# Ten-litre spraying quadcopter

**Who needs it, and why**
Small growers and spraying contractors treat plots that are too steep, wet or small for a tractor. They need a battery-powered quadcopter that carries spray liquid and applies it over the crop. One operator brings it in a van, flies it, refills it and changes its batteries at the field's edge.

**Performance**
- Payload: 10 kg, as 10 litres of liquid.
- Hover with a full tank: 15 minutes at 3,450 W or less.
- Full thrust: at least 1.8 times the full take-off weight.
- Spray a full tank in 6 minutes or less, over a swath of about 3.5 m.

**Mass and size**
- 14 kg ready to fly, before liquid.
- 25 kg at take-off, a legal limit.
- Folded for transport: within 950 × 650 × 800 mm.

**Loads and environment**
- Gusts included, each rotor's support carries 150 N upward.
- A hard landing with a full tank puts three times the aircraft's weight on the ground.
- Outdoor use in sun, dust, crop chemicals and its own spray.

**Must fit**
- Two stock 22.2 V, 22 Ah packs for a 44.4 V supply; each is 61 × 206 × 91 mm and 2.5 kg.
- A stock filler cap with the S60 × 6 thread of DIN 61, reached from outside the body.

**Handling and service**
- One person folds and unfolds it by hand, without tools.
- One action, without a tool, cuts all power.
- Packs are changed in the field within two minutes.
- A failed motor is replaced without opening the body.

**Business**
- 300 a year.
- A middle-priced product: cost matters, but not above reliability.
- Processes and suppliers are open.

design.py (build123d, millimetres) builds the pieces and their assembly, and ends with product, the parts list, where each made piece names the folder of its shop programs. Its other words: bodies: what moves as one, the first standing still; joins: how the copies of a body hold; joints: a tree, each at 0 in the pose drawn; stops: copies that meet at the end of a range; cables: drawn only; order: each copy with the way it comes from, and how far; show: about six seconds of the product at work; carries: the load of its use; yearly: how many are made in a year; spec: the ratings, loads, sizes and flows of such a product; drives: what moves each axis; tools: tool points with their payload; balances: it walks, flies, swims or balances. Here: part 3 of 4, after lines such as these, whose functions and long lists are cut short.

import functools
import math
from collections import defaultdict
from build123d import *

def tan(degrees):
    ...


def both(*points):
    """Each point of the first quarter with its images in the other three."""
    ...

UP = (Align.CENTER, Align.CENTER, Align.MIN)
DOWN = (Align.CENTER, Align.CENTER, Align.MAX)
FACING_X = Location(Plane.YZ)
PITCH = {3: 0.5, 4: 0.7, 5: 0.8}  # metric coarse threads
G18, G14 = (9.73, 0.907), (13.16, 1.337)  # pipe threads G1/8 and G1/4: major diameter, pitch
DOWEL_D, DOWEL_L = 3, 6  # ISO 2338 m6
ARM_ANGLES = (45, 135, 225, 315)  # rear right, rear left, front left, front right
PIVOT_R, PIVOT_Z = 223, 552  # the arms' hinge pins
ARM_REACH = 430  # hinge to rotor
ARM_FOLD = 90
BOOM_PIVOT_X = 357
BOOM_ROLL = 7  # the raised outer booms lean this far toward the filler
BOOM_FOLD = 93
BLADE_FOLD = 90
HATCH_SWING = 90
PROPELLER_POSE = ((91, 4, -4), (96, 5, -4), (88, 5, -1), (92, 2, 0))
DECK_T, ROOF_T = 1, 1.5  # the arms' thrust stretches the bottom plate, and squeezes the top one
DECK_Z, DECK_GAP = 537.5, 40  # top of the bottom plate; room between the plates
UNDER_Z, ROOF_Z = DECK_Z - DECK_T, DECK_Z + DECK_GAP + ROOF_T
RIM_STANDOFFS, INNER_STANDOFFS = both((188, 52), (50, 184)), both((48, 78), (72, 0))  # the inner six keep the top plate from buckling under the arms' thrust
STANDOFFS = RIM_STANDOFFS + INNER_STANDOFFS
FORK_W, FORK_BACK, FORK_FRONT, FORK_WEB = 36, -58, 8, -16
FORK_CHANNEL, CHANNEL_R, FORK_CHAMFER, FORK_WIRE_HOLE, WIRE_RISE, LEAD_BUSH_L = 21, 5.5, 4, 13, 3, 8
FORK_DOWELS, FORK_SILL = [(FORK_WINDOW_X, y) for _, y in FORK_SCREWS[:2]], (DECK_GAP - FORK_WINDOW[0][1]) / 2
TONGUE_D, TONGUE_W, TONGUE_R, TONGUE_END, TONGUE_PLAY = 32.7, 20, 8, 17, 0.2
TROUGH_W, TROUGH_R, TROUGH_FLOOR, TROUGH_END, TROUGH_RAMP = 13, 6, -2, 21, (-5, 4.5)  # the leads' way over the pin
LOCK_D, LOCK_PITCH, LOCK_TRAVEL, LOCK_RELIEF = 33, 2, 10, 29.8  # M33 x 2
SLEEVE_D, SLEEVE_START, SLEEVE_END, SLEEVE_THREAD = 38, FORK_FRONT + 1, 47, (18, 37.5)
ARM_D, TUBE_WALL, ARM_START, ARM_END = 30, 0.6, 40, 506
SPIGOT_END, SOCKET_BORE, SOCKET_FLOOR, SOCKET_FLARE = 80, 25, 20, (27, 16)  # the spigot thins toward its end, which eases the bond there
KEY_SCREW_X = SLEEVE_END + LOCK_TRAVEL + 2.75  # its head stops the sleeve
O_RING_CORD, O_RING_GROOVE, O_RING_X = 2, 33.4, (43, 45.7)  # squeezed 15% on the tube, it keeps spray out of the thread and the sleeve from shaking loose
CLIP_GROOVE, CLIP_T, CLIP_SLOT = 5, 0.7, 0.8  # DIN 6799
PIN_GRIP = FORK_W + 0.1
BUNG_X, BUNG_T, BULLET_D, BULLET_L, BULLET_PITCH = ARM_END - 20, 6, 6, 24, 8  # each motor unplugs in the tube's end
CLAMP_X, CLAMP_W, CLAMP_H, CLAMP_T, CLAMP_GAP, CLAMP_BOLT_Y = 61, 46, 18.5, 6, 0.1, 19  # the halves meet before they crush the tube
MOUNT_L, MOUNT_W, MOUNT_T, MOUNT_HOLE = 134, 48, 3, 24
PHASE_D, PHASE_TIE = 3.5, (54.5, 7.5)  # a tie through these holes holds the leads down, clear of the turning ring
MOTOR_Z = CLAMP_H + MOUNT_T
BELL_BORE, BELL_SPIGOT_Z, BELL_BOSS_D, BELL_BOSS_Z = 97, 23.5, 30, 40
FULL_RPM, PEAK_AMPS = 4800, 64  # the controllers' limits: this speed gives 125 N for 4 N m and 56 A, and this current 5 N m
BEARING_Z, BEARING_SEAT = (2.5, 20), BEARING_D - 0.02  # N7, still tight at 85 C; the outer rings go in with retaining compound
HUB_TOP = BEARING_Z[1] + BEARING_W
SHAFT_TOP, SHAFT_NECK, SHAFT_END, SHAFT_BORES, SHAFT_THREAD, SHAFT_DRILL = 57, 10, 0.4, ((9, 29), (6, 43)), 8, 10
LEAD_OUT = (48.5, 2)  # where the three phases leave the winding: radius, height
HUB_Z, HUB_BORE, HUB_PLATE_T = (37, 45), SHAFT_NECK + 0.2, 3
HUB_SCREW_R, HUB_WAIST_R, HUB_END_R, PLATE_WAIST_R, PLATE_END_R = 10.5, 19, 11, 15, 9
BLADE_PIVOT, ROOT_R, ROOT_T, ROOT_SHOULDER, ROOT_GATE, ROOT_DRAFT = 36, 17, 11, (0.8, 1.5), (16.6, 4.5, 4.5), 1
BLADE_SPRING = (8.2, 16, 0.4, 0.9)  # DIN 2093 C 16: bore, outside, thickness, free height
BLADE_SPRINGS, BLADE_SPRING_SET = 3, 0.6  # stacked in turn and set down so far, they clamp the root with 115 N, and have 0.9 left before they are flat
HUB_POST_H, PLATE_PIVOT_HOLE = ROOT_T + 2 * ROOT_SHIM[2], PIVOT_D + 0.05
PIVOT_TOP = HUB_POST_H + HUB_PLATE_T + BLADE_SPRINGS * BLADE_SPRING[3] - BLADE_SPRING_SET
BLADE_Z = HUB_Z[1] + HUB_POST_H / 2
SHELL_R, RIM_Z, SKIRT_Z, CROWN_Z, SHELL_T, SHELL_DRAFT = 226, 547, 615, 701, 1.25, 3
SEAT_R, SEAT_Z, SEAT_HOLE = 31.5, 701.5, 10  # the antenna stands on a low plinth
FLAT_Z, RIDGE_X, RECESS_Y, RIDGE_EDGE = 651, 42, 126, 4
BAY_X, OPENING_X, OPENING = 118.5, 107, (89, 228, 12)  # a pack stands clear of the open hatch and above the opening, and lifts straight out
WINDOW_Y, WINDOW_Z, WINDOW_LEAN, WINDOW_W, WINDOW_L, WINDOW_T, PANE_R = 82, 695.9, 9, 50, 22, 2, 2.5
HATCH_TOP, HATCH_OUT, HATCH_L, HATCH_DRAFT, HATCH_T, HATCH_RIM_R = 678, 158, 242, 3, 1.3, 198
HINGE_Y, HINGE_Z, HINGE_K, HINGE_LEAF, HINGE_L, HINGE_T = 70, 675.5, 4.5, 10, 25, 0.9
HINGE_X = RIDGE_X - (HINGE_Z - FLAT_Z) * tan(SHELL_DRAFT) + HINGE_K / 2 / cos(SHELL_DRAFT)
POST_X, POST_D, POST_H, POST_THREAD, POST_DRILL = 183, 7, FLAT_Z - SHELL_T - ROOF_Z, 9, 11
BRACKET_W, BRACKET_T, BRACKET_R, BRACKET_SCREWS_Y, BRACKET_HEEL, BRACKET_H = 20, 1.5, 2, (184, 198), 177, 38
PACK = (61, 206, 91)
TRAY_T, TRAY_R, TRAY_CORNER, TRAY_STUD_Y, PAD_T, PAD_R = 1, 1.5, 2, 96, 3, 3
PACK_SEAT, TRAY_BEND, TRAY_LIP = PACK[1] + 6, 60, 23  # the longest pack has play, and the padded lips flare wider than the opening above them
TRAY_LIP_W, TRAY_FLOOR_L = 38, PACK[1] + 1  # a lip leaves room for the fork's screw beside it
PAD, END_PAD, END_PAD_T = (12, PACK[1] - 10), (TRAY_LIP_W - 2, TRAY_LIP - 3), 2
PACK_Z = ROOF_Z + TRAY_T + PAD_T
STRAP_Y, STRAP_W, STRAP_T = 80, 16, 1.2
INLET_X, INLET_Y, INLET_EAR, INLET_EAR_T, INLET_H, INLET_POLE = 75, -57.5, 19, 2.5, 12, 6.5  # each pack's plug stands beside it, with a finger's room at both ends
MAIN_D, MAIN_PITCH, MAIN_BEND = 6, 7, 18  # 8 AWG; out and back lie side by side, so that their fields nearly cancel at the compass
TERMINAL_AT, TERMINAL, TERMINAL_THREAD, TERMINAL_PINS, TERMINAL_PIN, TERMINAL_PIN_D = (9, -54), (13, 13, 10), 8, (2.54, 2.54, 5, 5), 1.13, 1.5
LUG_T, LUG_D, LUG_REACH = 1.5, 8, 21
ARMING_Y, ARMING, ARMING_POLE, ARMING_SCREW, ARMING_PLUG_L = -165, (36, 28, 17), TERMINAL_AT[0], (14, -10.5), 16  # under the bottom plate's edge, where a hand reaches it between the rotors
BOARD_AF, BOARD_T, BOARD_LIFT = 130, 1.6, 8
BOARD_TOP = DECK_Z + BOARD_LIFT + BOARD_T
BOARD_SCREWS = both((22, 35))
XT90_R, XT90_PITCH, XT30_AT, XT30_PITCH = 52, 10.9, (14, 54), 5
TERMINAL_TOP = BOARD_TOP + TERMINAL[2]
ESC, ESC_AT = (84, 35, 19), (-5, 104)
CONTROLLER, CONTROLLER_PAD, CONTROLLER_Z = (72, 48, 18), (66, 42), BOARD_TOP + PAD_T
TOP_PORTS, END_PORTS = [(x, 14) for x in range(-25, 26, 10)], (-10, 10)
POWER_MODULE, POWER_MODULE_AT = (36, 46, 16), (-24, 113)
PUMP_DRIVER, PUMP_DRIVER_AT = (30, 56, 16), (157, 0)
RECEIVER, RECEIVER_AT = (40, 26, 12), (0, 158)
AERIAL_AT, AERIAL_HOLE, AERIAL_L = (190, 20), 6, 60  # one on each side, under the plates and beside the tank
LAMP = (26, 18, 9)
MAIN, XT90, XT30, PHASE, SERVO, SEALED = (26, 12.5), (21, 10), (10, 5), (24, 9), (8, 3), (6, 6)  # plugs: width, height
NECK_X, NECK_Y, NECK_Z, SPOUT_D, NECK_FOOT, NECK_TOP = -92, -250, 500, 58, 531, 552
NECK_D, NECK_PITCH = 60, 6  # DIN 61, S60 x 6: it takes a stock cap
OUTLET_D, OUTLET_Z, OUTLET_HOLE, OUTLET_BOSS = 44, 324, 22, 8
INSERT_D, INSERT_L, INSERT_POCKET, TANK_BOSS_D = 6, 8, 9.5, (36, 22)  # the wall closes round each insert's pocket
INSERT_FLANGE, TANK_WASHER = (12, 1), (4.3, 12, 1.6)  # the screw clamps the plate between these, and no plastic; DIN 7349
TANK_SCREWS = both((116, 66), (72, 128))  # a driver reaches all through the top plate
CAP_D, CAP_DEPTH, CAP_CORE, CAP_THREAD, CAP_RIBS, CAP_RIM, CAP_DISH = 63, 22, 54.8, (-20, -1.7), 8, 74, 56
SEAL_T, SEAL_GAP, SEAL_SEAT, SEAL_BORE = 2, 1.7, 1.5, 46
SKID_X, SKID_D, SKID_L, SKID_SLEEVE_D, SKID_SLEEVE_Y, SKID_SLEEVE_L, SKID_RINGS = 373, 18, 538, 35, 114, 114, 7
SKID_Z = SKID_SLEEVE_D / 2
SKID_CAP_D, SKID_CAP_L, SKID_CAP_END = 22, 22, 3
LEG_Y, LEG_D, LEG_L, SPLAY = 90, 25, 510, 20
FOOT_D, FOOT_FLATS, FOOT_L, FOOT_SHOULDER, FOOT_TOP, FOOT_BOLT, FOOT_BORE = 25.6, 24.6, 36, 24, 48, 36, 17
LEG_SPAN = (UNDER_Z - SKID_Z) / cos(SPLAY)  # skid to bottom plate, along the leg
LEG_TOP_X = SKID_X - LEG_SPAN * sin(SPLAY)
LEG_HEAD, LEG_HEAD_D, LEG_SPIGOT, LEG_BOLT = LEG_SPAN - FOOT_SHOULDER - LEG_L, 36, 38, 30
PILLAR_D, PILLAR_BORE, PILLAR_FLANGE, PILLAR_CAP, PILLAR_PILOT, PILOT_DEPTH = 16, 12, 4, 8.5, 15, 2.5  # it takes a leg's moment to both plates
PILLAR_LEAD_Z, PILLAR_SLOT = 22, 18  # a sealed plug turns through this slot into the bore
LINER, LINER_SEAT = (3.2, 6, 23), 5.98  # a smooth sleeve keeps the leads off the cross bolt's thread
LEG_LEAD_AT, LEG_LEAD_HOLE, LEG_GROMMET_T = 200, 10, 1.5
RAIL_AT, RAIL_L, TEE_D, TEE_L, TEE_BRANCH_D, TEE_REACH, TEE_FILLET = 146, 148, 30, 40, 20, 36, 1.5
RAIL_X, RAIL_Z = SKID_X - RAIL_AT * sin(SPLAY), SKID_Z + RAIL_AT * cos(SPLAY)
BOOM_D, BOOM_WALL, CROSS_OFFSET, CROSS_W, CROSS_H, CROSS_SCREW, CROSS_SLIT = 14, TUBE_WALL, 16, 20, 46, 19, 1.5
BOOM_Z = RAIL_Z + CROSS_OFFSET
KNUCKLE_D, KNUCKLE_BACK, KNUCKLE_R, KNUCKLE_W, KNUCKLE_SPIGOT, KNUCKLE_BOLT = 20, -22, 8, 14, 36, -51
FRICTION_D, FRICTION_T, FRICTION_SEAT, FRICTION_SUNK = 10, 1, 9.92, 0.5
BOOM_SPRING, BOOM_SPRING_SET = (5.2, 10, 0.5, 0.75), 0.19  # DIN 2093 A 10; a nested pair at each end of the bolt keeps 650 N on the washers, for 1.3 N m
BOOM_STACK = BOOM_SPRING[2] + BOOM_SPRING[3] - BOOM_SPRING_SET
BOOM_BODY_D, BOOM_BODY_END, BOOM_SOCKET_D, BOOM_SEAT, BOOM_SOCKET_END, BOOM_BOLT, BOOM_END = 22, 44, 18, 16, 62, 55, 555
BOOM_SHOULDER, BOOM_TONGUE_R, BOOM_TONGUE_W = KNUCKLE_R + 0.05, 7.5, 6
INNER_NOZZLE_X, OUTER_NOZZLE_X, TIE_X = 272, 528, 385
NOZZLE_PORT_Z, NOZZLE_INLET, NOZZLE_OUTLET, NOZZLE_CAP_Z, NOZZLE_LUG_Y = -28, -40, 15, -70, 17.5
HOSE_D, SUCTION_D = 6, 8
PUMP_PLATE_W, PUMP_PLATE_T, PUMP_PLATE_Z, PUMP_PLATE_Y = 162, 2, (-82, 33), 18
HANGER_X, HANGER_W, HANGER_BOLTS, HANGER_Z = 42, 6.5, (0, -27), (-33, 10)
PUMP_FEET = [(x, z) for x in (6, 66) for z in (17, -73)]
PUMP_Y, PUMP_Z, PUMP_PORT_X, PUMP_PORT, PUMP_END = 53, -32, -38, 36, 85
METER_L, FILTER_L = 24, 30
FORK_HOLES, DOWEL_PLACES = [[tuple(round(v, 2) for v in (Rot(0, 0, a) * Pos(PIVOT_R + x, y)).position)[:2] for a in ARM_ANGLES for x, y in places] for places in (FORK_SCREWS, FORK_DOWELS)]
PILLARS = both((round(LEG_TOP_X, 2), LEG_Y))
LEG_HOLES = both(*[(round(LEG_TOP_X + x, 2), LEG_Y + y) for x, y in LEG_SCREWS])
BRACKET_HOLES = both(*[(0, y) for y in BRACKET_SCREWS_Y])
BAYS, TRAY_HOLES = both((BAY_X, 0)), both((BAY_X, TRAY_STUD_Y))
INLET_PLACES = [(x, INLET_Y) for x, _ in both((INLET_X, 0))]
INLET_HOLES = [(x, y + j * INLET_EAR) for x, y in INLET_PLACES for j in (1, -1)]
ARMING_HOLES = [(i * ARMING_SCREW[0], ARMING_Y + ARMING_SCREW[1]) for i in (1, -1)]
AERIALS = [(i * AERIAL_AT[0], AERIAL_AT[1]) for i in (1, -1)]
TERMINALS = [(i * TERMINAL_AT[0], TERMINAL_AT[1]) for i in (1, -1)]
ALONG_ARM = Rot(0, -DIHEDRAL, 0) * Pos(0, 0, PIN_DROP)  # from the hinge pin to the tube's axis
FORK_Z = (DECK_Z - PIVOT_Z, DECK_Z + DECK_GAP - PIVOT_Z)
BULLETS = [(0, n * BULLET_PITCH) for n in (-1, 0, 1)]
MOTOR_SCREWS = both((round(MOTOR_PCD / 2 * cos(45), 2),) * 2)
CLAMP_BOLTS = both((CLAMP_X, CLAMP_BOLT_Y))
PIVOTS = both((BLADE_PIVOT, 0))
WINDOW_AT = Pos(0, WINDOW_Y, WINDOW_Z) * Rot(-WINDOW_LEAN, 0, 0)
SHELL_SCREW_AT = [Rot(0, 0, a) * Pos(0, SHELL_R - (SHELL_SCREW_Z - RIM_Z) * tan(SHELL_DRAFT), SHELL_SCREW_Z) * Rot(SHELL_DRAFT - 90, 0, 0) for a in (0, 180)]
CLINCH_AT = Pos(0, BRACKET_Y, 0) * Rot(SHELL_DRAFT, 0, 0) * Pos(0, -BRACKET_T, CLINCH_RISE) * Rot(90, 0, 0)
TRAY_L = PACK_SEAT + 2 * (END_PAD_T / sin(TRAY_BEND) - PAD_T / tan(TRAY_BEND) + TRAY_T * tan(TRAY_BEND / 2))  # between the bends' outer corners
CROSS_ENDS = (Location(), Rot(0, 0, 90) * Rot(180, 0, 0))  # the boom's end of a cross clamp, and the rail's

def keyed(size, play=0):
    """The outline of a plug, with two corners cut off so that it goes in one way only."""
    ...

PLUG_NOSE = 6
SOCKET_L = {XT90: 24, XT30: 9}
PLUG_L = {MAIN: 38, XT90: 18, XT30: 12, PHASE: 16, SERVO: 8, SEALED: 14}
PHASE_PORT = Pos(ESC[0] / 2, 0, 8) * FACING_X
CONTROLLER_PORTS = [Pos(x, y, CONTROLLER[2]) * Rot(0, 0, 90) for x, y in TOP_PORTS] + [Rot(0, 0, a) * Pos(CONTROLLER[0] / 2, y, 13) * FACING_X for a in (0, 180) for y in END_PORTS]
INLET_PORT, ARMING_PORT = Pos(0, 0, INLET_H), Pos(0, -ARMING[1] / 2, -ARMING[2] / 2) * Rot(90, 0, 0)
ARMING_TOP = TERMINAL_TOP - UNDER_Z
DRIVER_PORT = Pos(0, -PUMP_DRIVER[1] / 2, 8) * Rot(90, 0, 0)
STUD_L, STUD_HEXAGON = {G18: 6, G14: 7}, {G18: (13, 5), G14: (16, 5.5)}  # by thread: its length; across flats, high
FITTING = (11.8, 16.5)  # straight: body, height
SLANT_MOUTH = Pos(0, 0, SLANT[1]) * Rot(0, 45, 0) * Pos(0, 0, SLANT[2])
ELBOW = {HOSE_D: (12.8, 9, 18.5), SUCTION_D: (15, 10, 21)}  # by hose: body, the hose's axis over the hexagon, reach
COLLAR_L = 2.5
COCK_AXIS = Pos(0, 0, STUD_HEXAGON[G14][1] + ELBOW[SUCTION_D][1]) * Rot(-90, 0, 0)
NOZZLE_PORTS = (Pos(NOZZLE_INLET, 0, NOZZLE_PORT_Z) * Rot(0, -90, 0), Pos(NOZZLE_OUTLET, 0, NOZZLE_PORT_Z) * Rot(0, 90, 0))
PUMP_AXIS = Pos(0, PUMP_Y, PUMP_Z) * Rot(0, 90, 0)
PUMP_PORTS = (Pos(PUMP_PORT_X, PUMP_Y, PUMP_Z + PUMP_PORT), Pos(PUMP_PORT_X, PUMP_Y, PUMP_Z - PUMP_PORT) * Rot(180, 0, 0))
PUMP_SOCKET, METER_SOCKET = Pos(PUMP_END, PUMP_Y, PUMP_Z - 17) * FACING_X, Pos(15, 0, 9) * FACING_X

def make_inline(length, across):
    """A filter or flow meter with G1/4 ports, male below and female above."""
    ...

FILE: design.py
def make_flow_meter():
    with BuildPart() as meter:
        add(make_inline(METER_L, 26))
        with Locations(METER_SOCKET):
            Box(9, 9, 5, align=DOWN)
        extrude(METER_SOCKET * keyed(SEALED, 1.6), -PLUG_NOSE, mode=Mode.SUBTRACT)
    return meter.part


def make_filler_cap():
    """z = 0 is the face inside that bears on the seal."""
    with BuildPart() as cap:
        with Locations((0, 0, -CAP_DEPTH)):
            Cone(CAP_D / 2 + 0.4, CAP_D / 2, CAP_DEPTH + 3, align=UP)
        fillet(cap.edges().group_by(Axis.Z)[-1], 2)
        with BuildSketch(Plane.XY.offset(-CAP_DEPTH)):
            with PolarLocations(CAP_D / 2 + 0.5, CAP_RIBS, start_angle=30):
                RectangleRounded(6, 3.4, 0.7)
        extrude(amount=CAP_DEPTH + 1, taper=0.8)
        with Locations((0, 0, -CAP_DEPTH)):
            Cone(CAP_RIM / 2, CAP_RIM / 2 - 0.05, 2.6, align=UP)
        with Locations((0, 0, 3)):
            Cone(CAP_DISH / 2 - 1, CAP_DISH / 2, 0.6, align=DOWN, mode=Mode.SUBTRACT)
        Cylinder(CAP_CORE / 2, CAP_DEPTH, align=DOWN, mode=Mode.SUBTRACT)
        with Locations((0, 0, -SEAL_SEAT)):
            Cylinder(NECK_D / 2, CAP_DEPTH, align=DOWN, mode=Mode.SUBTRACT)
        Cylinder(7, 5, align=DOWN)  # the tank's only vent, at its highest point: a valve that lets air in and no liquid out
        Hole(0.75)
    return cap.part


def make_filler_seal():
    with BuildPart() as seal:
        with BuildSketch():
            Circle(CAP_CORE / 2 + 0.15)  # it wedges in its seat
            Circle(SEAL_BORE / 2, mode=Mode.SUBTRACT)
        extrude(amount=-SEAL_T)
    return seal.part


# ---------------------------------------------------------------- where each copy goes, and in what order

PLACES, BODIES, JOINS, JOINTS, STOPS, DRIVES = defaultdict(list), defaultdict(list, frame=[]), [], [], [], []
HOME = Location()


def point(at, x=0, y=0, z=0):
    return [round(v, 3) for v in (at * Pos(x, y, z)).position]


def way(at, x=0, y=0, z=0):
    return [round(v, 6) for v in (at * Pos(x, y, z)).position - at.position]


def copy_of(piece, at, body="frame"):
    PLACES[piece].append(at)
    BODIES[body].append(f"{piece}-{len(PLACES[piece])}")
    return BODIES[body][-1]


def put(steps, piece, places, travel, body="frame", side=(0, 0, 1), join=None, **more):
    """One step: copies of a piece come to their places from that side of their own frame. join: (copy, kind)."""
    many = isinstance(places, list)
    names = [copy_of(piece, at, body) for at in (places if many else [places])]
    steps.append({"put": names, **(more or {"from": way(PLACES[piece][-1], *side), "travel": travel})})
    JOINS.extend([name, *join] for name in names if join)
    return names if many else names[0]


def screws(steps, kind, d, length, places, body="frame"):
    return put(steps, f"{kind} screw M{d}x{length}", places, length + 3, body)


def bolts(steps, kind, d, length, places, grip, body="frame"):
    """Screws through a grip, each with a lock nut."""
    names = screws(steps, kind, d, length, places, body)
    put(steps, f"Lock nut M{d}", [at * Pos(0, 0, -grip) * Rot(180, 0, 0) for at in places], length - grip + 2, body)
    return names


def fit_group(steps, name, inner, **move):
    steps += [{"group": name, "steps": inner}, {"put": [f"@{name}"], **move}]


def coming(at, side, travel):
    return {"from": way(at, *side), "travel": travel}


def hinge(name, on, moves, at, axis, **more):
    JOINTS.append({"name": name, "type": "hinge", "on": on, "moves": moves, "at": point(at), "axis": way(at, *axis), **more})


def push_in(steps, piece, at, thread, hose, ways=(), body="frame", mouth=Pos(0, 0, FITTING[1])):
    """A push-in fitting with its release collars, with one mouth or with ways to the side. Gives the collars' outer ends."""
    _, rise, reach = ELBOW[hose]
    mouths = [Pos(i * reach, 0, STUD_HEXAGON[thread][1] + rise) * Rot(0, i * 90, 0) for i in ways] or [mouth]
    names = [copy_of(piece, at, body), *[copy_of(f"{piece} collar", at * mouth, body) for mouth in mouths]]
    steps.append({"put": names, **coming(at, (0, 0, 1), STUD_L[thread] + 2)})
    return [at * mouth * Pos(0, 0, COLLAR_L) for mouth in mouths]


def plug_in(steps, piece, at, socket):
    put(steps, piece, at, PLUG_NOSE + 2, join=(socket, "press"))  # the spring of its contacts holds a plug, and a hand pulls it out


FLIP = Rot(180, 0, 0)
ON_X, ON_Y = Rot(0, 90, 0), Rot(-90, 0, 0)  # these turn z onto x, and onto y
BOOM = Pos(0, 0, BOOM_Z) * Rot(BOOM_ROLL, 0, 0)
SIDES = {"right": Rot(0, 0, 0), "left": Rot(0, 0, 180)}
ARMS = [Rot(0, 0, a) * Pos(PIVOT_R, 0, PIVOT_Z) for a in ARM_ANGLES]
order, MOUTHS = [], {}


def fit_nozzle(steps, at, on_tube, body, travel, name):
    bush = put(steps, "Nozzle bush", at, travel, body, (1, 0, 0), (on_tube, "clamp"))
    put(steps, "Nozzle body", at, travel, body, (1, 0, 0), (bush, "clamp"))
    put(steps, "Nozzle cap", at * Pos(0, 0, NOZZLE_CAP_Z), 14, body, (0, 0, -1))
    screws(steps, "Button", 3, 12, [at * Pos(0, NOZZLE_LUG_Y, 6)], body)
    MOUTHS[name], = push_in(steps, "Nozzle fitting", at * NOZZLE_PORTS[0], G18, HOSE_D, body=body)


# Screws without a lock nut go in with medium threadlocker. Bolts across tubes work as pins, and are only drawn snug.

# The centre boom, with the pump
centre_boom = put(order, "Centre boom", BOOM, 0, side=(0, 0, 1))
order[0] = {"put": [centre_boom]}
put(order, "Pump hanger", [BOOM * Pos(x, 0, 0) for x, _ in both((HANGER_X, 0))], 20, side=(0, 1, 0))
put(order, "Pump plate", BOOM * Pos(0, PUMP_PLATE_Y + PUMP_PLATE_T, 0) * Rot(90, 0, 0), 20, side=(0, 0, -1))
for z, front, length in zip(HANGER_BOLTS, (-BOOM_D / 2, 0), (35, 25)):
    bolts(order, "Button", 3, length, [BOOM * Pos(x, front, z) * Rot(90, 0, 0) for x, _ in both((HANGER_X, 0))], PUMP_PLATE_Y + PUMP_PLATE_T - front)
order.append({"put": [copy_of("Pump", BOOM), copy_of("Pump rotor", BOOM * PUMP_AXIS, "pump rotor")], **coming(BOOM, (0, 1, 0), 30)})
bolts(order, "Button", 4, 12, [BOOM * Pos(x, PUMP_PLATE_Y, z) * Rot(90, 0, 0) for x, z in PUMP_FEET], PUMP_PLATE_T + 3)
hinge("pump", "frame", "pump rotor", BOOM * PUMP_AXIS, (0, 0, 1))
DRIVES.append({"joint": "pump", "by": ["Pump-1", "Pump rotor-1"], "rated": 0.12, "peak": 0.25, "speed": 18000})
put(order, "Suction filter", BOOM * PUMP_PORTS[0], STUD_L[G14] + 2)
SUCTION = BOOM * PUMP_PORTS[0] * Pos(0, 0, FILTER_L)
HEADING = math.degrees(math.atan2(SUCTION.position.Y, SUCTION.position.X))  # from the tank's outlet
MOUTHS["pump"], = push_in(order, "Suction fitting", SUCTION * Rot(0, 0, HEADING + 180), G14, SUCTION_D, mouth=SLANT_MOUTH)
meter = put(order, "Flow meter", BOOM * PUMP_PORTS[1], STUD_L[G14] + 2)
MOUTHS["right tee"], MOUTHS["left tee"] = push_in(order, "Hose tee", BOOM * PUMP_PORTS[1] * Pos(0, 0, METER_L), G14, HOSE_D, (1, -1))
PUMP_PLUGS = (PUMP_SOCKET, PUMP_PORTS[1] * METER_SOCKET)
for at, socket in zip(PUMP_PLUGS, ("Pump-1", meter)):
    plug_in(order, "Sealed plug", BOOM * at, socket)

# Each side: inner nozzle, landing gear, outer boom
for side, turn in SIDES.items():
    sign = 1 if side == "right" else -1
    inner_nozzle = turn * Pos(INNER_NOZZLE_X, 0, BOOM_Z)
    fit_nozzle(order, inner_nozzle, centre_boom, "frame", 90, f"{side} inner")
    MOUTHS[f"{side} elbow"], = push_in(order, "Nozzle elbow", inner_nozzle * NOZZLE_PORTS[1] * Rot(0, 0, 90 * sign), G18, HOSE_D, (1,))

    gear, rail = [], []
    skid_at = turn * Pos(SKID_X, 0, SKID_Z) * Rot(0, -SPLAY, 0)
    legs = [skid_at * Pos(0, y, 0) for y in (LEG_Y, -LEG_Y)]
    skid = copy_of("Skid tube", skid_at)
    gear.append({"put": [skid]})
    for at, outward in zip(legs, (1, -1)):
        put(gear, "Foot tee", at, SKID_L / 2 - LEG_Y + FOOT_L, side=(0, outward, 0))
    bolts(gear, "Button", 3, 30, [at * Pos(FOOT_FLATS / 2, 0, 0) * ON_X for at in legs], FOOT_FLATS)
    leg_tubes = put(gear, "Leg tube", legs, FOOT_TOP)
    bolts(gear, "Button", 3, 30, [at * Pos(LEG_D / 2, 0, FOOT_BOLT) * ON_X for at in legs], LEG_D)
    rail_tube = copy_of("Rail tube", skid_at * Pos(0, 0, RAIL_AT))
    rail.append({"put": [rail_tube]})
    clamp_at = turn * Pos(RAIL_X, 0, RAIL_Z + CROSS_OFFSET / 2)
    clamp = put(rail, "Cross clamp", clamp_at, RAIL_L / 2 + CROSS_W, side=(0, 1, 0), join=(rail_tube, "clamp"))
    screws(rail, "Button", 3, 20, [clamp_at * CROSS_ENDS[1] * Pos(0, CROSS_W / 2, CROSS_SCREW) * ON_Y])
    for at, spin in zip(legs, (180, 0)):
        put(rail, "Rail tee", at * Pos(0, 0, RAIL_AT) * Rot(0, 0, spin), TEE_REACH, side=(0, -1, 0), join=(rail_tube, "glue"))
    fit_group(gear, f"{side} rail", rail, **coming(skid_at, (0, 0, 1), LEG_L - RAIL_AT + 60))
    bolts(gear, "Button", 3, 35, [at * Pos(TEE_D / 2, 0, RAIL_AT) * ON_X for at in legs], TEE_D)
    for n, at in enumerate(legs, 1):
        lined, across = [{"put": [socket := copy_of("Leg socket", at * Pos(0, 0, LEG_SPAN))]}], at * Pos(0, 0, LEG_SPAN - LEG_HEAD - LEG_BOLT) * ON_X
        put(lined, "Bolt liner", across * Pos(0, 0, -LINER[2] / 2), LEG_D + 2, join=(socket, "press"))
        fit_group(gear, f"{side} socket {n}", lined, **coming(at, (0, 0, 1), LEG_SPIGOT + 5))
        bolts(gear, "Button", 3, 30, [across * Pos(0, 0, LEG_D / 2)], LEG_D)
    for end in (ON_Y, Rot(90, 0, 0)):
        put(gear, "Skid sleeve", skid_at * end * Pos(0, 0, SKID_SLEEVE_Y), SKID_L / 2 - SKID_SLEEVE_Y + 5, join=(skid, "press"))
        put(gear, "Skid cap", skid_at * end * Pos(0, 0, SKID_L / 2), SKID_CAP_L + 2, join=(skid, "press"))
    if side == "right":  # the pump's leads come down this front leg
        put(gear, "Leg grommet", legs[1] * Pos(0, 0, LEG_LEAD_AT), 8, side=(-1, 0, 0), join=(leg_tubes[1], "snap"))
    fit_group(order, f"{side} gear", gear, **coming(turn, (1, 0, 0), 40))
    JOINS.append([clamp, centre_boom, "clamp"])
    screws(order, "Button", 3, 20, [clamp_at * Pos(0, CROSS_W / 2, CROSS_SCREW) * ON_Y])

    knuckle_at, body, outer = BOOM * turn * Pos(BOOM_PIVOT_X, 0, 0), f"{side} boom", []
    raised = knuckle_at * Rot(0, -BOOM_FOLD, 0)
    knuckle = put(order, "Boom knuckle", knuckle_at, KNUCKLE_SPIGOT + 3, side=(1, 0, 0))  # with its bolt out, boom and nozzles slide from their clamps
    bolts(order, "Button", 3, 20, [knuckle_at * Pos(KNUCKLE_BOLT, -BOOM_D / 2 * sign, 0) * Rot(90 * sign, 0, 0)], BOOM_D)
    socket = copy_of("Boom socket", raised, body)
    outer.append({"put": [socket]})
    washers = [put(outer, "Friction washer", raised * Rot(a, 0, 0) * Pos(0, 0, BOOM_TONGUE_W / 2 - FRICTION_SUNK), 5, body, join=(socket, "press")) for a in (90, -90)]
    boom_tube = put(outer, "Outer boom", raised, BOOM_SOCKET_END, body, (1, 0, 0))
    bolts(outer, "Button", 3, 25, [raised * Pos(BOOM_BOLT, 0, -BOOM_SOCKET_D / 2) * FLIP], BOOM_SOCKET_D, body)
    fit_nozzle(outer, raised * Pos(OUTER_NOZZLE_X, 0, 0), boom_tube, body, 60, f"{side} outer")
    put(outer, "Port plug", raised * Pos(OUTER_NOZZLE_X, 0, 0) * NOZZLE_PORTS[1], STUD_L[G18] + 2, body)
    put(outer, "Cable tie", raised * Pos(TIE_X, 0, 0), 0, body, join=(boom_tube, "tie"), in_place="tied")
    fit_group(order, body, outer, **coming(raised, (1, 0, 0), 25))
    cheeks = [knuckle_at * Rot(a * sign, 0, 0) * Pos(0, 0, KNUCKLE_W / 2) for a in (-90, 90)]
    for n in (0, 1):
        put(order, "Boom spring", cheeks[0] * Pos(0, 0, n * BOOM_SPRING[2]), 5)
    screws(order, "Cap", 5, 25, [cheeks[0] * Pos(0, 0, BOOM_STACK)])
    for n in (0, 1):
        put(order, "Boom spring", cheeks[1] * Pos(0, 0, n * BOOM_SPRING[2]), 12)
    put(order, "Lock nut M5", cheeks[1] * Pos(0, 0, BOOM_STACK), 11)
    hinge(f"{side} boom fold", "frame", body, knuckle_at, (0, 1, 0), range=[0, BOOM_FOLD], holds_by=[washers[0], knuckle])
    STOPS += [{"joint": f"{side} boom fold", "at": end, "between": [socket, knuckle]} for end in (0, BOOM_FOLD)]
    MOUTHS[f"{side} boom"] = raised
LEAD_TIES = [Pos(x, 0, BOOM_Z) * Rot(90, 0, 0) for x in (150, 225)]
put(order, "Cable tie", LEAD_TIES, 0, join=(centre_boom, "tie"), in_place="tied")

# Bottom plate, forks and standoffs
DECK, UNDER, ROOF = Pos(0, 0, DECK_Z), Pos(0, 0, UNDER_Z), Pos(0, 0, ROOF_Z)
bottom_plate = put(order, "Bottom plate", UNDER, 20)
pillars = put(order, "Leg pillar", [DECK * Pos(p) * SIDES["right" if p[0] > 0 else "left"] for p in PILLARS], 20)
screws(order, "Button", 4, 12, [DECK * Pos(x, y, PILLAR_FLANGE) for x, y in LEG_HOLES])
forks = []
for k, pivot in enumerate(ARMS, 1):
    dowelled = [{"put": [fork := copy_of("Hinge fork", pivot)]}]
    put(dowelled, "Dowel", [pivot * Pos(x, y, FORK_Z[0] - DECK_T) for x, y in FORK_DOWELS], 8, side=(0, 0, -1), join=(fork, "press"))
    fit_group(order, f"fork {k}", dowelled, **coming(HOME, (0, 0, 1), 20))
    forks.append(fork)
screws(order, "Button", 4, 8, [UNDER * Pos(p) * FLIP for p in FORK_HOLES])
put(order, "Standoff", [DECK * Pos(p) for p in STANDOFFS], 20)
for ring in (RIM_STANDOFFS, INNER_STANDOFFS):
    screws(order, "Button", 3, 6, [UNDER * Pos(p) * FLIP for p in ring])
put(order, "Board spacer", [DECK * Pos(p) for p in BOARD_SCREWS], 20)
screws(order, "Button", 3, 5, [UNDER * Pos(p) * FLIP for p in BOARD_SCREWS])

# Tank
slung = [{"put": [tank := copy_of("Tank", HOME)]}]
put(slung, "Tank insert", [UNDER * Pos(p) for p in TANK_SCREWS], INSERT_L + 3, join=(tank, "press"))  # set hot: the knurl melts 0.3 into its pocket's wall
OUTLET = Pos(0, 0, OUTLET_Z) * FLIP
put(slung, "Outlet boss", OUTLET, 5, join=(tank, "weld"))  # both fittings are spin-welded
put(slung, "Filler neck", Pos(NECK_X, NECK_Y), 5, join=(tank, "weld"))
COCK = OUTLET * Pos(0, 0, OUTLET_BOSS) * Rot(0, 0, -HEADING)  # shut, it lets the strainer be cleaned with the tank full
MOUTHS["tank"], = push_in(slung, "Outlet cock", COCK, G14, SUCTION_D, (1,))
slung[-1]["put"].append(copy_of("Cock handle", COCK * COCK_AXIS, "cock"))
hinge("cock", "frame", "cock", COCK * COCK_AXIS, (0, 0, 1), range=[0, 90], holds_by=["Cock handle-1", "Outlet cock-1"])
fit_group(order, "tank", slung, path=[[0, 0, -22], [0, -480, 0]])
put(order, "Tank washer", [DECK * Pos(p) for p in TANK_SCREWS], 5)
screws(order, "Button", 4, 8, [DECK * Pos(*p, TANK_WASHER[2]) for p in TANK_SCREWS])
FILLER = Pos(NECK_X, NECK_Y, NECK_TOP + SEAL_GAP)
order.append({"put": [copy_of(piece, FILLER, "filler cap") for piece in ("Filler cap", "Filler seal")], **coming(HOME, (0, 0, 1), CAP_DEPTH + 3)})
JOINTS.append({"name": "filler", "type": "screw", "on": "frame", "moves": "filler cap", "at": point(FILLER), "axis": [0, 0, 1], "pitch": NECK_PITCH, "range": [0, 4 * 360], "comes_out": True})

# Between the plates: board, flight controller, motor controllers
BOARD = Pos(0, 0, BOARD_TOP)
XT90_MOUTHS = [BOARD * Rot(0, 0, a) * Pos(XT90_R + SOCKET_L[XT90], 0, XT90[1] / 2) * FACING_X for a in (135, 225, 315, 45)]
XT30_MOUTHS = [BOARD * Pos(x, XT30_AT[1], SOCKET_L[XT30]) for x in (-XT30_AT[0], XT30_AT[0])]
card = [{"put": [board := copy_of("Distribution board", BOARD * Pos(0, 0, -BOARD_T))]}]
xt90 = [put(card, "XT90 socket", at, 10, side=(0, 1, 0), join=(board, "solder")) for at in XT90_MOUTHS]
terminals = put(card, "Power terminal", [BOARD * Pos(p) for p in TERMINALS], 10, join=(board, "press"))
xt30 = put(card, "XT30 socket", XT30_MOUTHS, 10, join=(board, "solder"))
fit_group(order, "board", card, **coming(HOME, (0, 0, 1), 50))
screws(order, "Button", 3, 5, [BOARD * Pos(p) for p in BOARD_SCREWS])
pad = put(order, "Controller pad", BOARD, 30, join=(board, "glue"))  # pads and cased units are stuck on with double-sided tape
FLIGHT = Pos(0, 0, CONTROLLER_Z)
flight = put(order, "Flight controller", FLIGHT, 30, join=(pad, "glue"))
for port in CONTROLLER_PORTS:
    plug_in(order, "Signal plug", FLIGHT * port, flight)
ESCS = [Rot(0, 0, a - 45) * Pos(*ESC_AT, DECK_Z) for a in ARM_ANGLES]
for at, mouth, socket in zip(ESCS, XT90_MOUTHS, xt90):
    esc = put(order, "Motor controller", at, 40, join=(bottom_plate, "glue"))  # thermal tape: the plate carries off its 17 W
    plug_in(order, "Phase plug", at * PHASE_PORT, esc)
    plug_in(order, "XT90 plug", mouth, socket)
for mouth, socket in zip(XT30_MOUTHS, xt30):
    plug_in(order, "XT30 plug", mouth, socket)
driver, _ = [put(order, piece, DECK * Pos(at), 40, join=(bottom_plate, "glue")) for piece, at in (("Pump controller", PUMP_DRIVER_AT), ("Receiver", RECEIVER_AT))]
plug_in(order, "Sealed plug", DECK * Pos(PUMP_DRIVER_AT) * DRIVER_PORT, driver)
put(order, "Aerial", [UNDER * Pos(p) for p in AERIALS], 8, side=(0, 0, -1), join=(bottom_plate, "snap"))
ARMING_AT = UNDER * Pos(0, ARMING_Y)
arming = put(order, "Arming socket", ARMING_AT, ARMING_TOP + 3, side=(0, 0, -1))
screws(order, "Button", 3, 6, [DECK * Pos(p) for p in ARMING_HOLES])

# Arms, each with its motor
for k, (pivot, fork) in enumerate(zip(ARMS, forks), 1):
    at, arm, rotor = pivot * ALONG_ARM, f"arm {k}", f"rotor {k}"
    motor = at * Pos(ARM_REACH, 0, MOTOR_Z)
    turned = motor * Rot(0, 0, PROPELLER_POSE[k - 1][0])
    bell_steps = [{"put": [bell := copy_of("Motor bell", turned, rotor)]}]
    put(bell_steps, "Motor shaft", turned, SHAFT_TOP - BELL_SPIGOT_Z + 2, rotor, (0, 0, -1), (bell, "press"))
    put(bell_steps, "Preload washer", turned * Pos(0, 0, HUB_TOP), HUB_TOP + 2, rotor, (0, 0, -1))
    ring = put(bell_steps, "Flux ring", turned, 30, rotor, (0, 0, -1), (bell, "glue"))
    magnets = put(bell_steps, "Magnet set", turned, 26, rotor, (0, 0, -1), (ring, "glue"))  # the bell is then spun, and balanced with putty in its groove to 3 g mm
    shaft = f"Motor shaft-{k}"
    drive = [{"put": [base := copy_of("Motor base", motor, arm)]}]
    for z, side in zip(BEARING_Z, (-1, 1)):
        rings = [copy_of("Bearing outer ring", motor * Pos(0, 0, z), arm), copy_of("Bearing inner ring", motor * Pos(0, 0, z), rotor)]
        drive.append({"put": rings, **coming(motor, (0, 0, side), 10)})
        JOINS.append([rings[0], base, "press"])
    stator = [copy_of("Stator core", motor, arm), copy_of("Stator winding", motor, arm)]
    drive.append({"put": stator, **coming(motor, (0, 0, 1), 26)})
    JOINS.append([stator[0], base, "glue"])
    fit_group(drive, f"bell {k}", bell_steps, **coming(motor, (0, 0, 1), 30))
    put(drive, "Circlip", turned * Pos(0, 0, BEARING_Z[0] - 1), 5, rotor, (0, 0, -1), (shaft, "snap"))
    mount = put(drive, "Motor plate", motor * Pos(0, 0, -MOUNT_T), 10, arm, (0, 0, -1))
    screws(drive, "Button", 4, 10, [motor * Pos(x, y, -MOUNT_T) * FLIP for x, y in MOTOR_SCREWS], arm)
    put(drive, "Phase tie", motor * Pos(PHASE_TIE[0], 0, 0), 0, arm, join=(mount, "tie"), in_place="tied")

    limb = [{"put": [socket := copy_of("Arm socket", at, arm)]}]
    sleeved = [{"put": [arm_tube := copy_of("Arm tube", at, arm)]}]
    lock = [{"put": [sleeve := copy_of("Lock sleeve", at, f"sleeve {k}")]}]
    put(lock, "Sleeve ring", at * Pos(sum(O_RING_X) / 2, 0, 0) * ON_X, 6, f"sleeve {k}")
    fit_group(sleeved, f"sleeve {k}", lock, **coming(at, (-1, 0, 0), SLEEVE_END - ARM_START + 8))  # greased, over the lead-in on the tube's inner end
    fit_group(limb, f"tube {k}", sleeved, **coming(at, (1, 0, 0), SPIGOT_END - SLEEVE_START + 8))
    JOINS.append([arm_tube, socket, "glue"])  # keyed by a screw; the sleeve waits further out on the tube until the joint is wiped clean and cured
    key = screws(limb, "Cap", 3, 4, [at * Pos(KEY_SCREW_X, 0, ARM_D / 2)], arm)[0]
    clamps = [at * Pos(ARM_REACH + x, 0, 0) for x, _ in both((CLAMP_X, 0))]
    for clamp_at, end in zip(clamps, ("outer", "inner")):
        saddle = [{"put": [half := copy_of("Clamp half", clamp_at, arm)]}]
        put(saddle, "Dowel", clamp_at * Pos(0, 0, CLAMP_H - DOWEL_L), 8, arm, join=(half, "press"))
        fit_group(limb, f"{end} saddle {k}", saddle, **coming(at, (0, 0, 1), 20))
    fit_group(limb, f"motor {k}", drive, **coming(at, (0, 0, 1), 20))
    screws(limb, "Cap", 3, 45, [motor * Pos(p) for p in CLAMP_BOLTS], arm)
    put(limb, "Clamp half", [clamp_at * FLIP for clamp_at in clamps], 30, arm)
    put(limb, "Lock nut M3", [at * Pos(ARM_REACH + x, y, -CLAMP_H) * FLIP for x, y in CLAMP_BOLTS], 9, arm)
    bung_at = at * Pos(BUNG_X, 0, 0) * ON_X
    bung = put(limb, "Tube bung", bung_at, ARM_END - BUNG_X + 3, arm, join=(arm_tube, "press"))
    put(limb, "Bullet connector", [bung_at * Pos(x, y, (BUNG_T - BULLET_L) / 2) for x, y in BULLETS], BULLET_L + 10, arm, join=(bung, "press"))
    put(order, "Lead bush", at * Pos(-TONGUE_R - 0.2 - LEAD_BUSH_L, 0, WIRE_RISE) * ON_X, 40, join=(fork, "glue"))
    fit_group(order, arm, limb, **coming(at, (1, 0, 0), 30))
    pin = put(order, "Hinge pin", pivot * ON_Y * Pos(0, 0, FORK_W / 2), PIN_GRIP + 5)
    put(order, "E-clip", pivot * ON_Y * Pos(0, 0, FORK_W / 2 - PIN_GRIP - CLIP_T - 0.05) * Rot(0, 0, 180), 10, side=(-1, 0, 0), join=(pin, "snap"))

    unlocked = LOCK_TRAVEL / LOCK_PITCH * 360
    hinge(f"arm fold {k}", "frame", arm, pivot, (0, 1, 0), range=[0, ARM_FOLD], after={f"arm lock {k}": unlocked}, holds_by=[sleeve, fork])
    JOINTS.append({"name": f"arm lock {k}", "type": "screw", "on": arm, "moves": f"sleeve {k}", "at": point(at), "axis": way(at, 1), "pitch": LOCK_PITCH, "range": [0, unlocked]})
    STOPS += [{"joint": f"arm fold {k}", "at": end, "between": [socket, fork]} for end in (0, ARM_FOLD)]
    STOPS += [{"joint": f"arm lock {k}", "at": end, "between": [sleeve, other]} for end, other in ((0, fork), (unlocked, key))]
    hinge(rotor, arm, rotor, motor, (0, 0, 1))
    DRIVES.append({"joint": rotor, "by": [stator[0], magnets], "rated": 2.5, "peak": 5, "speed": 6 * FULL_RPM})

# Skirts, and the grommet of the front right pillar
for piece, angles in (("End skirt", ARM_ANGLES[::2]), ("Side skirt", ARM_ANGLES[1::2])):
    put(order, piece, [DECK * Rot(0, 0, a) for a in angles], DECK_GAP + 5, join=(bottom_plate, "glue"))
put(order, "Pillar grommet", DECK * Pos(*PILLARS[1], PILLAR_LEAD_Z), 10, side=(-1, 0, 0), join=(pillars[1], "snap"))

# Top plate with what stands on it, and the packs
roof = [{"put": [top_plate := copy_of("Top plate", ROOF * Pos(0, 0, -ROOF_T))]}]
put(roof, "Grommet", [ROOF * Pos(p) for p in INLET_PLACES], 8, join=(top_plate, "snap"))
put(roof, "Shell post", [ROOF * Pos(p) for p in both((POST_X, 0))], 10)
screws(roof, "Button", 3, 6, [ROOF * Pos(x, y, -ROOF_T) * FLIP for x, y in both((POST_X, 0))])
for turn in SIDES.values():
    bracket = put(roof, "Shell bracket", ROOF * turn, 10)
    put(roof, "Clinch nut", ROOF * turn * CLINCH_AT, 5, join=(bracket, "press"))
bolts(roof, "Button", 3, 8, [ROOF * Pos(x, y, BRACKET_T) for x, y in BRACKET_HOLES], BRACKET_T + ROOF_T)
for k, (bay, turn) in enumerate(zip(BAYS, SIDES.values()), 1):
    at = ROOF * Pos(bay) * turn
    padded = [{"put": [tray := copy_of("Battery tray", at)]}]
    put(padded, "Clinch stud", [at * Pos(x, y, TRAY_T) * FLIP for x, y in both((0, TRAY_STUD_Y))], 10, side=(0, 0, -1), join=(tray, "press"))
    put(padded, "Battery pad", [at * Pos(x, y, TRAY_T) for x, y in both((PACK[0] / 2 - PAD[0] / 2 - 3, 0))], 15, join=(tray, "glue"))
    lips = [at * Pos((TRAY_LIP_W - PACK[0]) / 2, 0) * end * Pos(0, TRAY_L / 2) * Rot(TRAY_BEND, 0, 0) for end in SIDES.values()]
    for lip in lips:
        put(padded, "End pad", lip * Pos(0, TRAY_LIP - END_PAD[1] / 2, TRAY_T), 10, join=(tray, "glue"))
    fit_group(roof, f"tray {k}", padded, **coming(HOME, (0, 0, 1), 10))
put(roof, "Lock nut M3", [ROOF * Pos(x, y, -ROOF_T) * FLIP for x, y in TRAY_HOLES], 8)
put(roof, "Standoff", [ROOF * Pos(p) for p in INLET_HOLES], 10)
screws(roof, "Button", 3, 6, [ROOF * Pos(x, y, -ROOF_T) * FLIP for x, y in INLET_HOLES])
INLETS = [ROOF * Pos(x, y, DECK_GAP) * Rot(0, 0, 90) for x, y in INLET_PLACES]
inlets = put(roof, "Battery inlet", INLETS, INLET_H + 3)
screws(roof, "Button", 3, 8, [ROOF * Pos(x, y, DECK_GAP + INLET_EAR_T) for x, y in INLET_HOLES])
put(roof, "Power module", ROOF * Pos(POWER_MODULE_AT), 10, join=(top_plate, "glue"))
fit_group(order, "top plate", roof, **coming(HOME, (0, 0, 1), 30))
screws(order, "Button", 4, 8, [ROOF * Pos(p) for p in FORK_HOLES])
screws(order, "Button", 5, 8, [ROOF * Pos(p) for p in PILLARS])
screws(order, "Button", 3, 6, [ROOF * Pos(p) for p in STANDOFFS])
LUGS = [Pos(x, y, TERMINAL_TOP) * turn for (x, y), turn in zip(TERMINALS, SIDES.values())] + [Pos(x, ARMING_Y, TERMINAL_TOP) * Rot(0, 0, 90) for x, _ in both((ARMING_POLE, 0))]
put(order, "Cable lug", LUGS, 10)  # the inlets' leads end in these, and are screwed down through the top plate's windows
screws(order, "Button", 5, 8, [at * Pos(0, 0, LUG_T) for at in LUGS])
for at, pole in zip(LUGS, (*terminals, arming, arming)):
    put(order, "Terminal cover", at * Pos(0, 0, -TERMINAL[2]), DECK_GAP, join=(pole, "press"))  # over a smear of contact grease
for bay, at, inlet, turn in zip(BAYS, INLETS, inlets, SIDES.values()):
    pack = put(order, "Battery", Pos(*bay, PACK_Z), 80)
    put(order, "Battery strap", [Pos(bay[0], y, (ROOF_Z - ROOF_T + PACK_Z + PACK[2]) / 2) * turn for _, y in both((0, STRAP_Y))], 0, join=(pack, "tie"), in_place="tied")  # buckled
    plug_in(order, "Battery plug", at * INLET_PORT, inlet)

# Shell
cover = [{"put": [shell := copy_of("Shell", HOME)]}]
window = put(cover, "Window", WINDOW_AT, 6, join=(shell, "glue"))
put(cover, "Status lamp", WINDOW_AT * Pos(0, 0, -WINDOW_T) * FLIP, 15, join=(window, "glue"))
put(cover, "Antenna", Pos(0, 0, SEAT_Z), 10, join=(shell, "glue"))
for side, turn in SIDES.items():
    body = f"{side} hatch"
    flap = [{"put": [hatch := copy_of("Hatch", turn, body)]}]
    for _, y in both((0, HINGE_Y)):
        at = turn * Pos(HINGE_X, y, HINGE_Z)
        leaves = [copy_of("Hinge fixed leaf", at * Rot(0, -SHELL_DRAFT, 0) * Rot(0, 0, 180)), copy_of("Hinge moving leaf", at * Rot(0, HATCH_DRAFT, 0), body)]
        flap.append({"put": leaves, **coming(turn, (-1, 0, 0), 10)})
        JOINS += [[leaves[0], shell, "glue"], [leaves[1], hatch, "glue"]]
    fit_group(cover, body, flap, **coming(HOME, (0, 0, 1), 60))
    hinge(f"{side} hatch", "frame", body, turn * Pos(HINGE_X, 0, HINGE_Z), (0, -1, 0), range=[0, HATCH_SWING], after={f"{side} hatch screw": 26 * 360}, holds_by=leaves)
    STOPS += [{"joint": f"{side} hatch", "at": end, "between": [hatch, shell]} for end in (0, HATCH_SWING)]
fit_group(order, "shell", cover, **coming(HOME, (0, 0, 1), 130))
for at in SHELL_SCREW_AT:
    put(order, "Shell washer", at, 5)
    screws(order, "Button", 4, 8, [at * Pos(0, 0, 1.5)])
for side, turn in SIDES.items():
    at = turn * Pos(POST_X, 0, FLAT_Z + HATCH_T)
    put(order, "Hatch screw", at, 13, f"{side} hatch screw")
    JOINTS.append({"name": f"{side} hatch screw", "type": "screw", "on": "frame", "moves": f"{side} hatch screw", "at": point(at), "axis": [0, 0, 1], "pitch": PITCH[3], "range": [0, 26 * 360], "comes_out": True})

# Propellers go on last. Blades are weighed and paired within 0.1 g, and each propeller is balanced on a mandrel to 10 g mm with putty in its hub's pockets.
BLADES_FOLDED = {}

for k, pivot in enumerate(ARMS, 1):
    rotor, (pose, *lags) = f"rotor {k}", PROPELLER_POSE[k - 1]
    at = pivot * ALONG_ARM * Pos(ARM_REACH, 0, MOTOR_Z) * Rot(0, 0, pose)
    top, plate_top = at * Pos(0, 0, HUB_Z[1]), at * Pos(0, 0, HUB_Z[1] + HUB_POST_H + HUB_PLATE_T)
    hub = put(order, "Propeller hub", at, 25, rotor)
    screws(order, "Cap", 3, 12, [top * Pos(p) for p in both((HUB_SCREW_R, 0))], rotor)
    put(order, "Hub post", [top * Pos(p) for p in both((0, HUB_SCREW_R))], 15, rotor)
    put(order, "Pivot sleeve", [top * Pos(p) for p in PIVOTS], 10, rotor)
    put(order, "Blade washer", [top * Pos(p) for p in PIVOTS], 20, rotor)
    roots, blades = [at * Rot(0, 0, a) * Pos(BLADE_PIVOT, 0, BLADE_Z) * Rot(0, 0, lag) for a, lag in zip((0, 180), lags)], []
    for root, end in zip(roots, "ab"):
        name = f"blade {k}{end}"
        moulding = [{"put": [blade := copy_of("Blade anticlockwise" if k % 2 else "Blade clockwise", root, name)]}]
        put(moulding, "Root bush", root, ROOT_T + 2, name, join=(blade, "overmould"))
        fit_group(order, name, moulding, **coming(at, (0, 0, 1), 20))
        blades.append(blade)
    washers = put(order, "Blade washer", [at * Pos(x, y, BLADE_Z + ROOT_T / 2) for x, y in PIVOTS], 10, rotor)
    put(order, "Hub plate", top * Pos(0, 0, HUB_POST_H), 10, rotor)
    screws(order, "Button", 3, 25, [plate_top * Pos(p) for p in both((0, HUB_SCREW_R))], rotor)
    screws(order, "Button", 5, 8, [plate_top], rotor)
    for n in range(BLADE_SPRINGS):  # unloaded, the stack reaches into the plate and the screw's head
        seat = Pos(0, 0, n * BLADE_SPRING[3] - 0.4 * BLADE_SPRING_SET) * (Pos(0, 0, BLADE_SPRING[3]) * FLIP if n % 2 else HOME)
        put(order, "Blade spring", [plate_top * Pos(p) * seat for p in PIVOTS], 5, rotor, (0, 0, (-1) ** n))
    put(order, "Blade screw", [top * Pos(x, y, PIVOT_TOP) for x, y in PIVOTS], 28, rotor)  # drawn tight on its sleeve, to 4 N m
    for root, blade, washer, lag, end, inward in zip(roots, blades, washers, lags, "ab", (1, -1)):
        name = f"blade {k}{end}"
        hinge(name, rotor, name, root, (0, 0, 1), range=[-BLADE_FOLD - lag, BLADE_FOLD - lag], holds_by=[washer, blade])
        STOPS += [{"joint": name, "at": limit, "between": [blade, hub]} for limit in JOINTS[-1]["range"]]
        BLADES_FOLDED[name] = inward * BLADE_FOLD - lag
plug_in(order, "Arming plug", ARMING_AT * ARMING_PORT, arming)


# ---------------------------------------------------------------- cables and hoses

def bent(corners, radius, at=HOME, body="frame"):
    """Points and directions along a lead that runs straight from corner to corner, and round each at that radius."""
    corners = [Vector(c) for c in corners]
    runs = [(b - a).normalized() for a, b in zip(corners, corners[1:])]
    marks = [(corners[0], runs[0])]
    for corner, before, after in zip(corners[1:], runs, runs[1:]):
        reach = radius * tan(before.get_angle(after) / 2)
        marks += [(corner - before * reach, before), (corner + after * reach, after)]
    marks.append((corners[-1], runs[-1]))
    marks = [m for k, m in enumerate(marks) if k == 0 or (m[0] - marks[k - 1][0]).length > 0.5]
    return [[body, point(at, *p), way(at, *d)] for p, d in marks]


def mark(at, place, heading, body="frame"):
    return [body, point(at, *place), way(at, *Vector(heading).normalized())]


def lead(d, colour, *through):
    cables.append({"d": d, "finish": colour, "through": list(through)})


def top_port(k):
    return (*TOP_PORTS[k], CONTROLLER_Z + CONTROLLER[2] + PLUG_L[SERVO])


RED, BLACK = "red rubber", "black rubber"
# Rails
#   44.4 V, 80 A in hover and 256 A for seconds: two 6S packs, by their inlets and 8 AWG leads to the board's terminals. The arming plug joins them in series; pulling it cuts everything.
#   5 V, 3 A: the power module, from the board's fused left XT30, to the flight controller, which feeds receiver, antenna, lamp and flow meter.
#   24 V, 2 A: the pump controller, from the board's fused right XT30.
# Loads
#   Rotors 1 to 4, 64 A at most: an 80 A controller each, on an XT90 by 10 AWG leads; three phases from its plug through fork and tube to the bullet connectors; throttle from the flight controller's end ports.
#   Pump: the pump controller, by a lead with a sealed plug at each end, down the front right leg; the flow meter's lead runs beside it to the flight controller.
#   Antenna with compass, receiver with its two aerials, status lamp: the flight controller's top ports. The radio disarms the motors; there are no brakes or encoders.
#   The rotors have no fuse, since one that blew would drop the aircraft: each controller limits its own current.
cables = []
for k, (pivot, esc, mouth) in enumerate(zip(ARMS, ESCS, XT90_MOUTHS), 1):
    at, arm, loop = pivot * ALONG_ARM, f"arm {k}", (MOTOR_Z + LEAD_OUT[1]) / 2
    for n in (-1, 0, 1):
        y, apart, middle = 3.7 * n, BULLET_PITCH * n, BUNG_X + BUNG_T / 2
        slack = [mark(at, (SPIGOT_END + 65 + 45 * j, y, 9 * (-1) ** j), (1, 0, 0), arm) for j in range(7)]  # folding draws 16 out of the tube
        lead(PHASE_D, BLACK, mark(esc * PHASE_PORT, (7 * n, 0, PLUG_L[PHASE]), (0, 0, 1)), mark(at, (FORK_BACK - 12, y, WIRE_RISE), (1, 0, 0)), mark(at, (-TONGUE_R - 8, y, WIRE_RISE), (1, 0, 0)),
             mark(at, (TROUGH_END + 2, y, WIRE_RISE), (1, 0, 0), arm), mark(at, (SPIGOT_END + 20, y, 0), (1, 0, 0), arm), *slack, mark(at, (middle - BULLET_L / 2, apart, 0), (1, 0, 0), arm))
        lead(PHASE_D, BLACK, *bent([(middle + BULLET_L / 2, apart, 0), (ARM_END + 3 + loop, apart, 0), (ARM_END + 3 + loop, y, 2 * loop), (ARM_REACH + LEAD_OUT[0], y, 2 * loop)], loop, at, arm))
    for n, colour in ((-1, RED), (1, BLACK)):
        start, ahead = [point(esc.inverse() * mouth, n * XT90_PITCH / 2, 0, PLUG_L[XT90] + run) for run in (0, 11 + 2.5 * n)]
        lead(4.5, colour, *bent([start, ahead, (ahead[0], 4 * n, 9), (-ESC[0] / 2, 4 * n, 9)], 15, esc))
LOW_Z, HIGH_Z = DECK_Z + 8, ROOF_Z - 10  # leads run on the deck, or over the plugs and under the top plate
for turn in SIDES.values():
    z, tail = CONTROLLER_Z + 13, CONTROLLER[0] / 2 + PLUG_L[SERVO]
    lead(2, BLACK, *bent([(30, ESC[1] / 2 - ESC_AT[1], z - 10), (30, -78, z - 10), (34, -66, HIGH_Z), (46, -44, HIGH_Z), (58, -28, z), (58, END_PORTS[0], z), (tail, END_PORTS[0], z)], 8, turn))
    lead(2, BLACK, *bent([(ESC_AT[1] - ESC[1] / 2, 25, z - 10), (74, 25, z - 10), (58, END_PORTS[1], z), (tail, END_PORTS[1], z)], 8, turn))
MAIN_Z, CUPS_Z = TERMINAL_TOP + LUG_D / 2, ROOF_Z + DECK_GAP - INLET_H
for i, inlet, to_board, to_arming in zip((1, -1), INLETS, LUGS[:2], LUGS[2:]):
    x, half = i * INLET_X, MAIN_PITCH / 2
    for rise, colour in ((7, BLACK), (7 + MAIN_PITCH, RED)):
        _, y, z = point(inlet * INLET_PORT, MAIN[0] / 2, 0, rise)
        lead(MAIN_D, colour, *bent([(x, y, z), (x, y + 12, z), (x - 4 * i, -17, z), (i * (BAY_X - PACK[0] / 2), 0, z)], MAIN_BEND))
    barrels = [point(lug, LUG_REACH, 0, LUG_D / 2) for lug in (to_board, to_arming)]
    over = MAIN_Z + MAIN_D * (i < 0)  # both inlets are wired alike, so on the left the series lead crosses over the board's
    for j, level, run in ((i, MAIN_Z, [(i * 38, TERMINAL_AT[1], MAIN_Z), barrels[0]]), (-i, over, [(i * half, INLET_Y - 2 * MAIN_PITCH, over), (i * half, ARMING_Y + 60, MAIN_Z), (i * ARMING_POLE, ARMING_Y + 32, MAIN_Z), barrels[1]])):
        drop = (x + i, INLET_Y + j * half)
        lead(MAIN_D, RED if j > 0 else BLACK, mark(HOME, (x, INLET_Y + j * INLET_POLE, CUPS_Z), (0, 0, -1)), *bent([(*drop, ROOF_Z + 7), (*drop, level), *run], MAIN_BEND))
DRIVER_X, DRIVER_END = PUMP_DRIVER_AT[0], PUMP_DRIVER[1] / 2
for n, colour in ((-1, RED), (1, BLACK)):
    x, y, z = point(XT30_MOUTHS[0], n * XT30_PITCH / 2, 0, PLUG_L[XT30])
    lead(2.5, colour, *bent([(x, y, z), (x, y, ROOF_Z + 8), (x, POWER_MODULE_AT[1] - POWER_MODULE[1] / 2, ROOF_Z + 8)], 10))
    x, y, z = point(XT30_MOUTHS[1], n * XT30_PITCH / 2, 0, PLUG_L[XT30])
    lead(2.5, colour, *bent([(x, y, z), (x, y - 2 * n, z + 20), (x + 24, y - 2 * n, HIGH_Z), (130, y - 2 * n, HIGH_Z), (DRIVER_X - 2 * n, y - 2 * n, LOW_Z), (DRIVER_X - 2 * n, DRIVER_END, LOW_Z)], 7.5))
x, y, z = top_port(0)
lead(2, BLACK, *bent([(x, y, z), (x, y, ROOF_Z + 30), (*POWER_MODULE_AT, ROOF_Z + 30), (*POWER_MODULE_AT, ROOF_Z + POWER_MODULE[2])], 8))
x, y, z = top_port(1)
for n, colour in ((-1, BLACK), (0, RED), (1, "white rubber")):
    across = RECEIVER_AT[0] - 1.6 * n
    lead(1.3, colour, *bent([(x, y + 2.5 * n, z), (x - 1.6 * n, y + 2.5 * n, z + 14), (across, 45, HIGH_Z), *[(across, RECEIVER_AT[1], h) for h in (HIGH_Z, DECK_Z + RECEIVER[2])]], 5))
x, y, z = top_port(4)
lead(2, BLACK, *bent([(x, y, z), (x, y, z + 14), (32, -10, HIGH_Z), (*PUMP_DRIVER_AT, HIGH_Z), (*PUMP_DRIVER_AT, DECK_Z + PUMP_DRIVER[2])], 6))
for k, d, reach, end in ((2, 2, 140, point(WINDOW_AT, z=-WINDOW_T - LAMP[2])), (3, 3, -80, (0, 0, SEAT_Z))):  # these loops let the shell lift off before it is unplugged
    (x, y, z), low, high = top_port(k), FLAT_Z - 15, FLAT_Z + 10
    lead(d, BLACK, *bent([(x, y, z), (x, y, low), (x, reach, low), (x, reach, high), (*end[:2], high), end], 10))
for i in (1, -1):
    coax = [(RECEIVER[0] / 2, RECEIVER_AT[1], 4), (45, RECEIVER_AT[1], 4), (85, 132, 2), (172, 45, 2), (180, 36, 14), (*AERIAL_AT, 14), (*AERIAL_AT, 5 - DECK_T)]
    lead(1.5, BLACK, *bent([(i * x, y, z) for x, y, z in coax], 6, DECK))
LEG = Pos(SKID_X, -LEG_Y, SKID_Z) * Rot(0, -SPLAY, 0)
x, y, z = top_port(5)
for n, d, start, socket in (
        (1, 3, [(DRIVER_X, -DRIVER_END - PLUG_L[SEALED], LOW_Z), (DRIVER_X, -55, LOW_Z)], PUMP_PLUGS[0]),
        (-1, 2.5, [(x, y, z), (x, y, z + 16), (x + 8, -18, HIGH_Z), (130, -45, HIGH_Z)], PUMP_PLUGS[1])):
    beside, level = -LEG_Y + 1.6 * n, DECK_Z + PILLAR_LEAD_Z
    into_pillar = [(DRIVER_X + 2 * n, beside, level), (LEG_TOP_X, beside, level), (LEG_TOP_X, beside, UNDER_Z)]
    past_bolt = [point(LEG, 0, y * n, LEG_SPAN - LEG_HEAD - down) for y, down in ((1.7, 0), (6, LEG_BOLT - 10), (6, LEG_BOLT + 10), (1.7, 2 * LEG_BOLT + 10))]
    down_leg = [*past_bolt, point(LEG, 3, 1.7 * n, LEG_LEAD_AT), point(LEG, -45, 0, LEG_LEAD_AT + 2 * n)]
    along_boom = [(253, -40, BOOM_Z + 22 + 2 * n), (253 - n, 10.2, BOOM_Z + 22 + 2 * n), (240 - n, 10.2, BOOM_Z + 1.6 * n), (138, 10.2, BOOM_Z + 1.6 * n)]
    end = point(socket, z=PLUG_L[SEALED])
    lead(d, BLACK, *bent([*start, *into_pillar, *down_leg, *along_boom, point(BOOM, PUMP_END + 25, *end[1:]), point(BOOM, *end)], 9))
# Hoses are polyurethane, good for 10 bar. The pump's bypass opens at 4.8 bar, so that a blocked tip can't raise the pressure.
lead(SUCTION_D, "clear", mark(MOUTHS["tank"], (0, 0, 0), (0, 0, 1)), mark(Rot(0, 0, HEADING), (46, 0, 270), (-0.3, 0, -1)), mark(MOUTHS["pump"], (0, 0, 0), (0, 0, -1)))
for side, turn in SIDES.items():  # the outer hoses plug into the inner nozzles
    body, raised, sign = f"{side} boom", MOUTHS[f"{side} boom"], 1 if side == "right" else -1
    lead(HOSE_D, "clear", mark(MOUTHS[f"{side} tee"], (0, 0, 0), (0, 0, 1)), mark(MOUTHS[f"{side} inner"], (0, 0, 0), (0, 0, -1)))
    under = -(BOOM_D + HOSE_D) / 2 - 0.2
    x, y, z = point(MOUTHS[f"{side} elbow"])
    lead(HOSE_D, "clear", *bent([(x, y, z), (x, y + 22, z), (sign * (RAIL_X + 12), y + 22, z)], 20), mark(raised, (110, 10 * sign, -30), (1, -0.15 * sign, 0.1), body),
         mark(raised, (TIE_X - 10, 0, under), (1, 0, 0), body), mark(raised, (TIE_X + 5, 0, under), (1, 0, 0), body), mark(MOUTHS[f"{side} outer"], (0, 0, 0), (0, 0, -1), body))
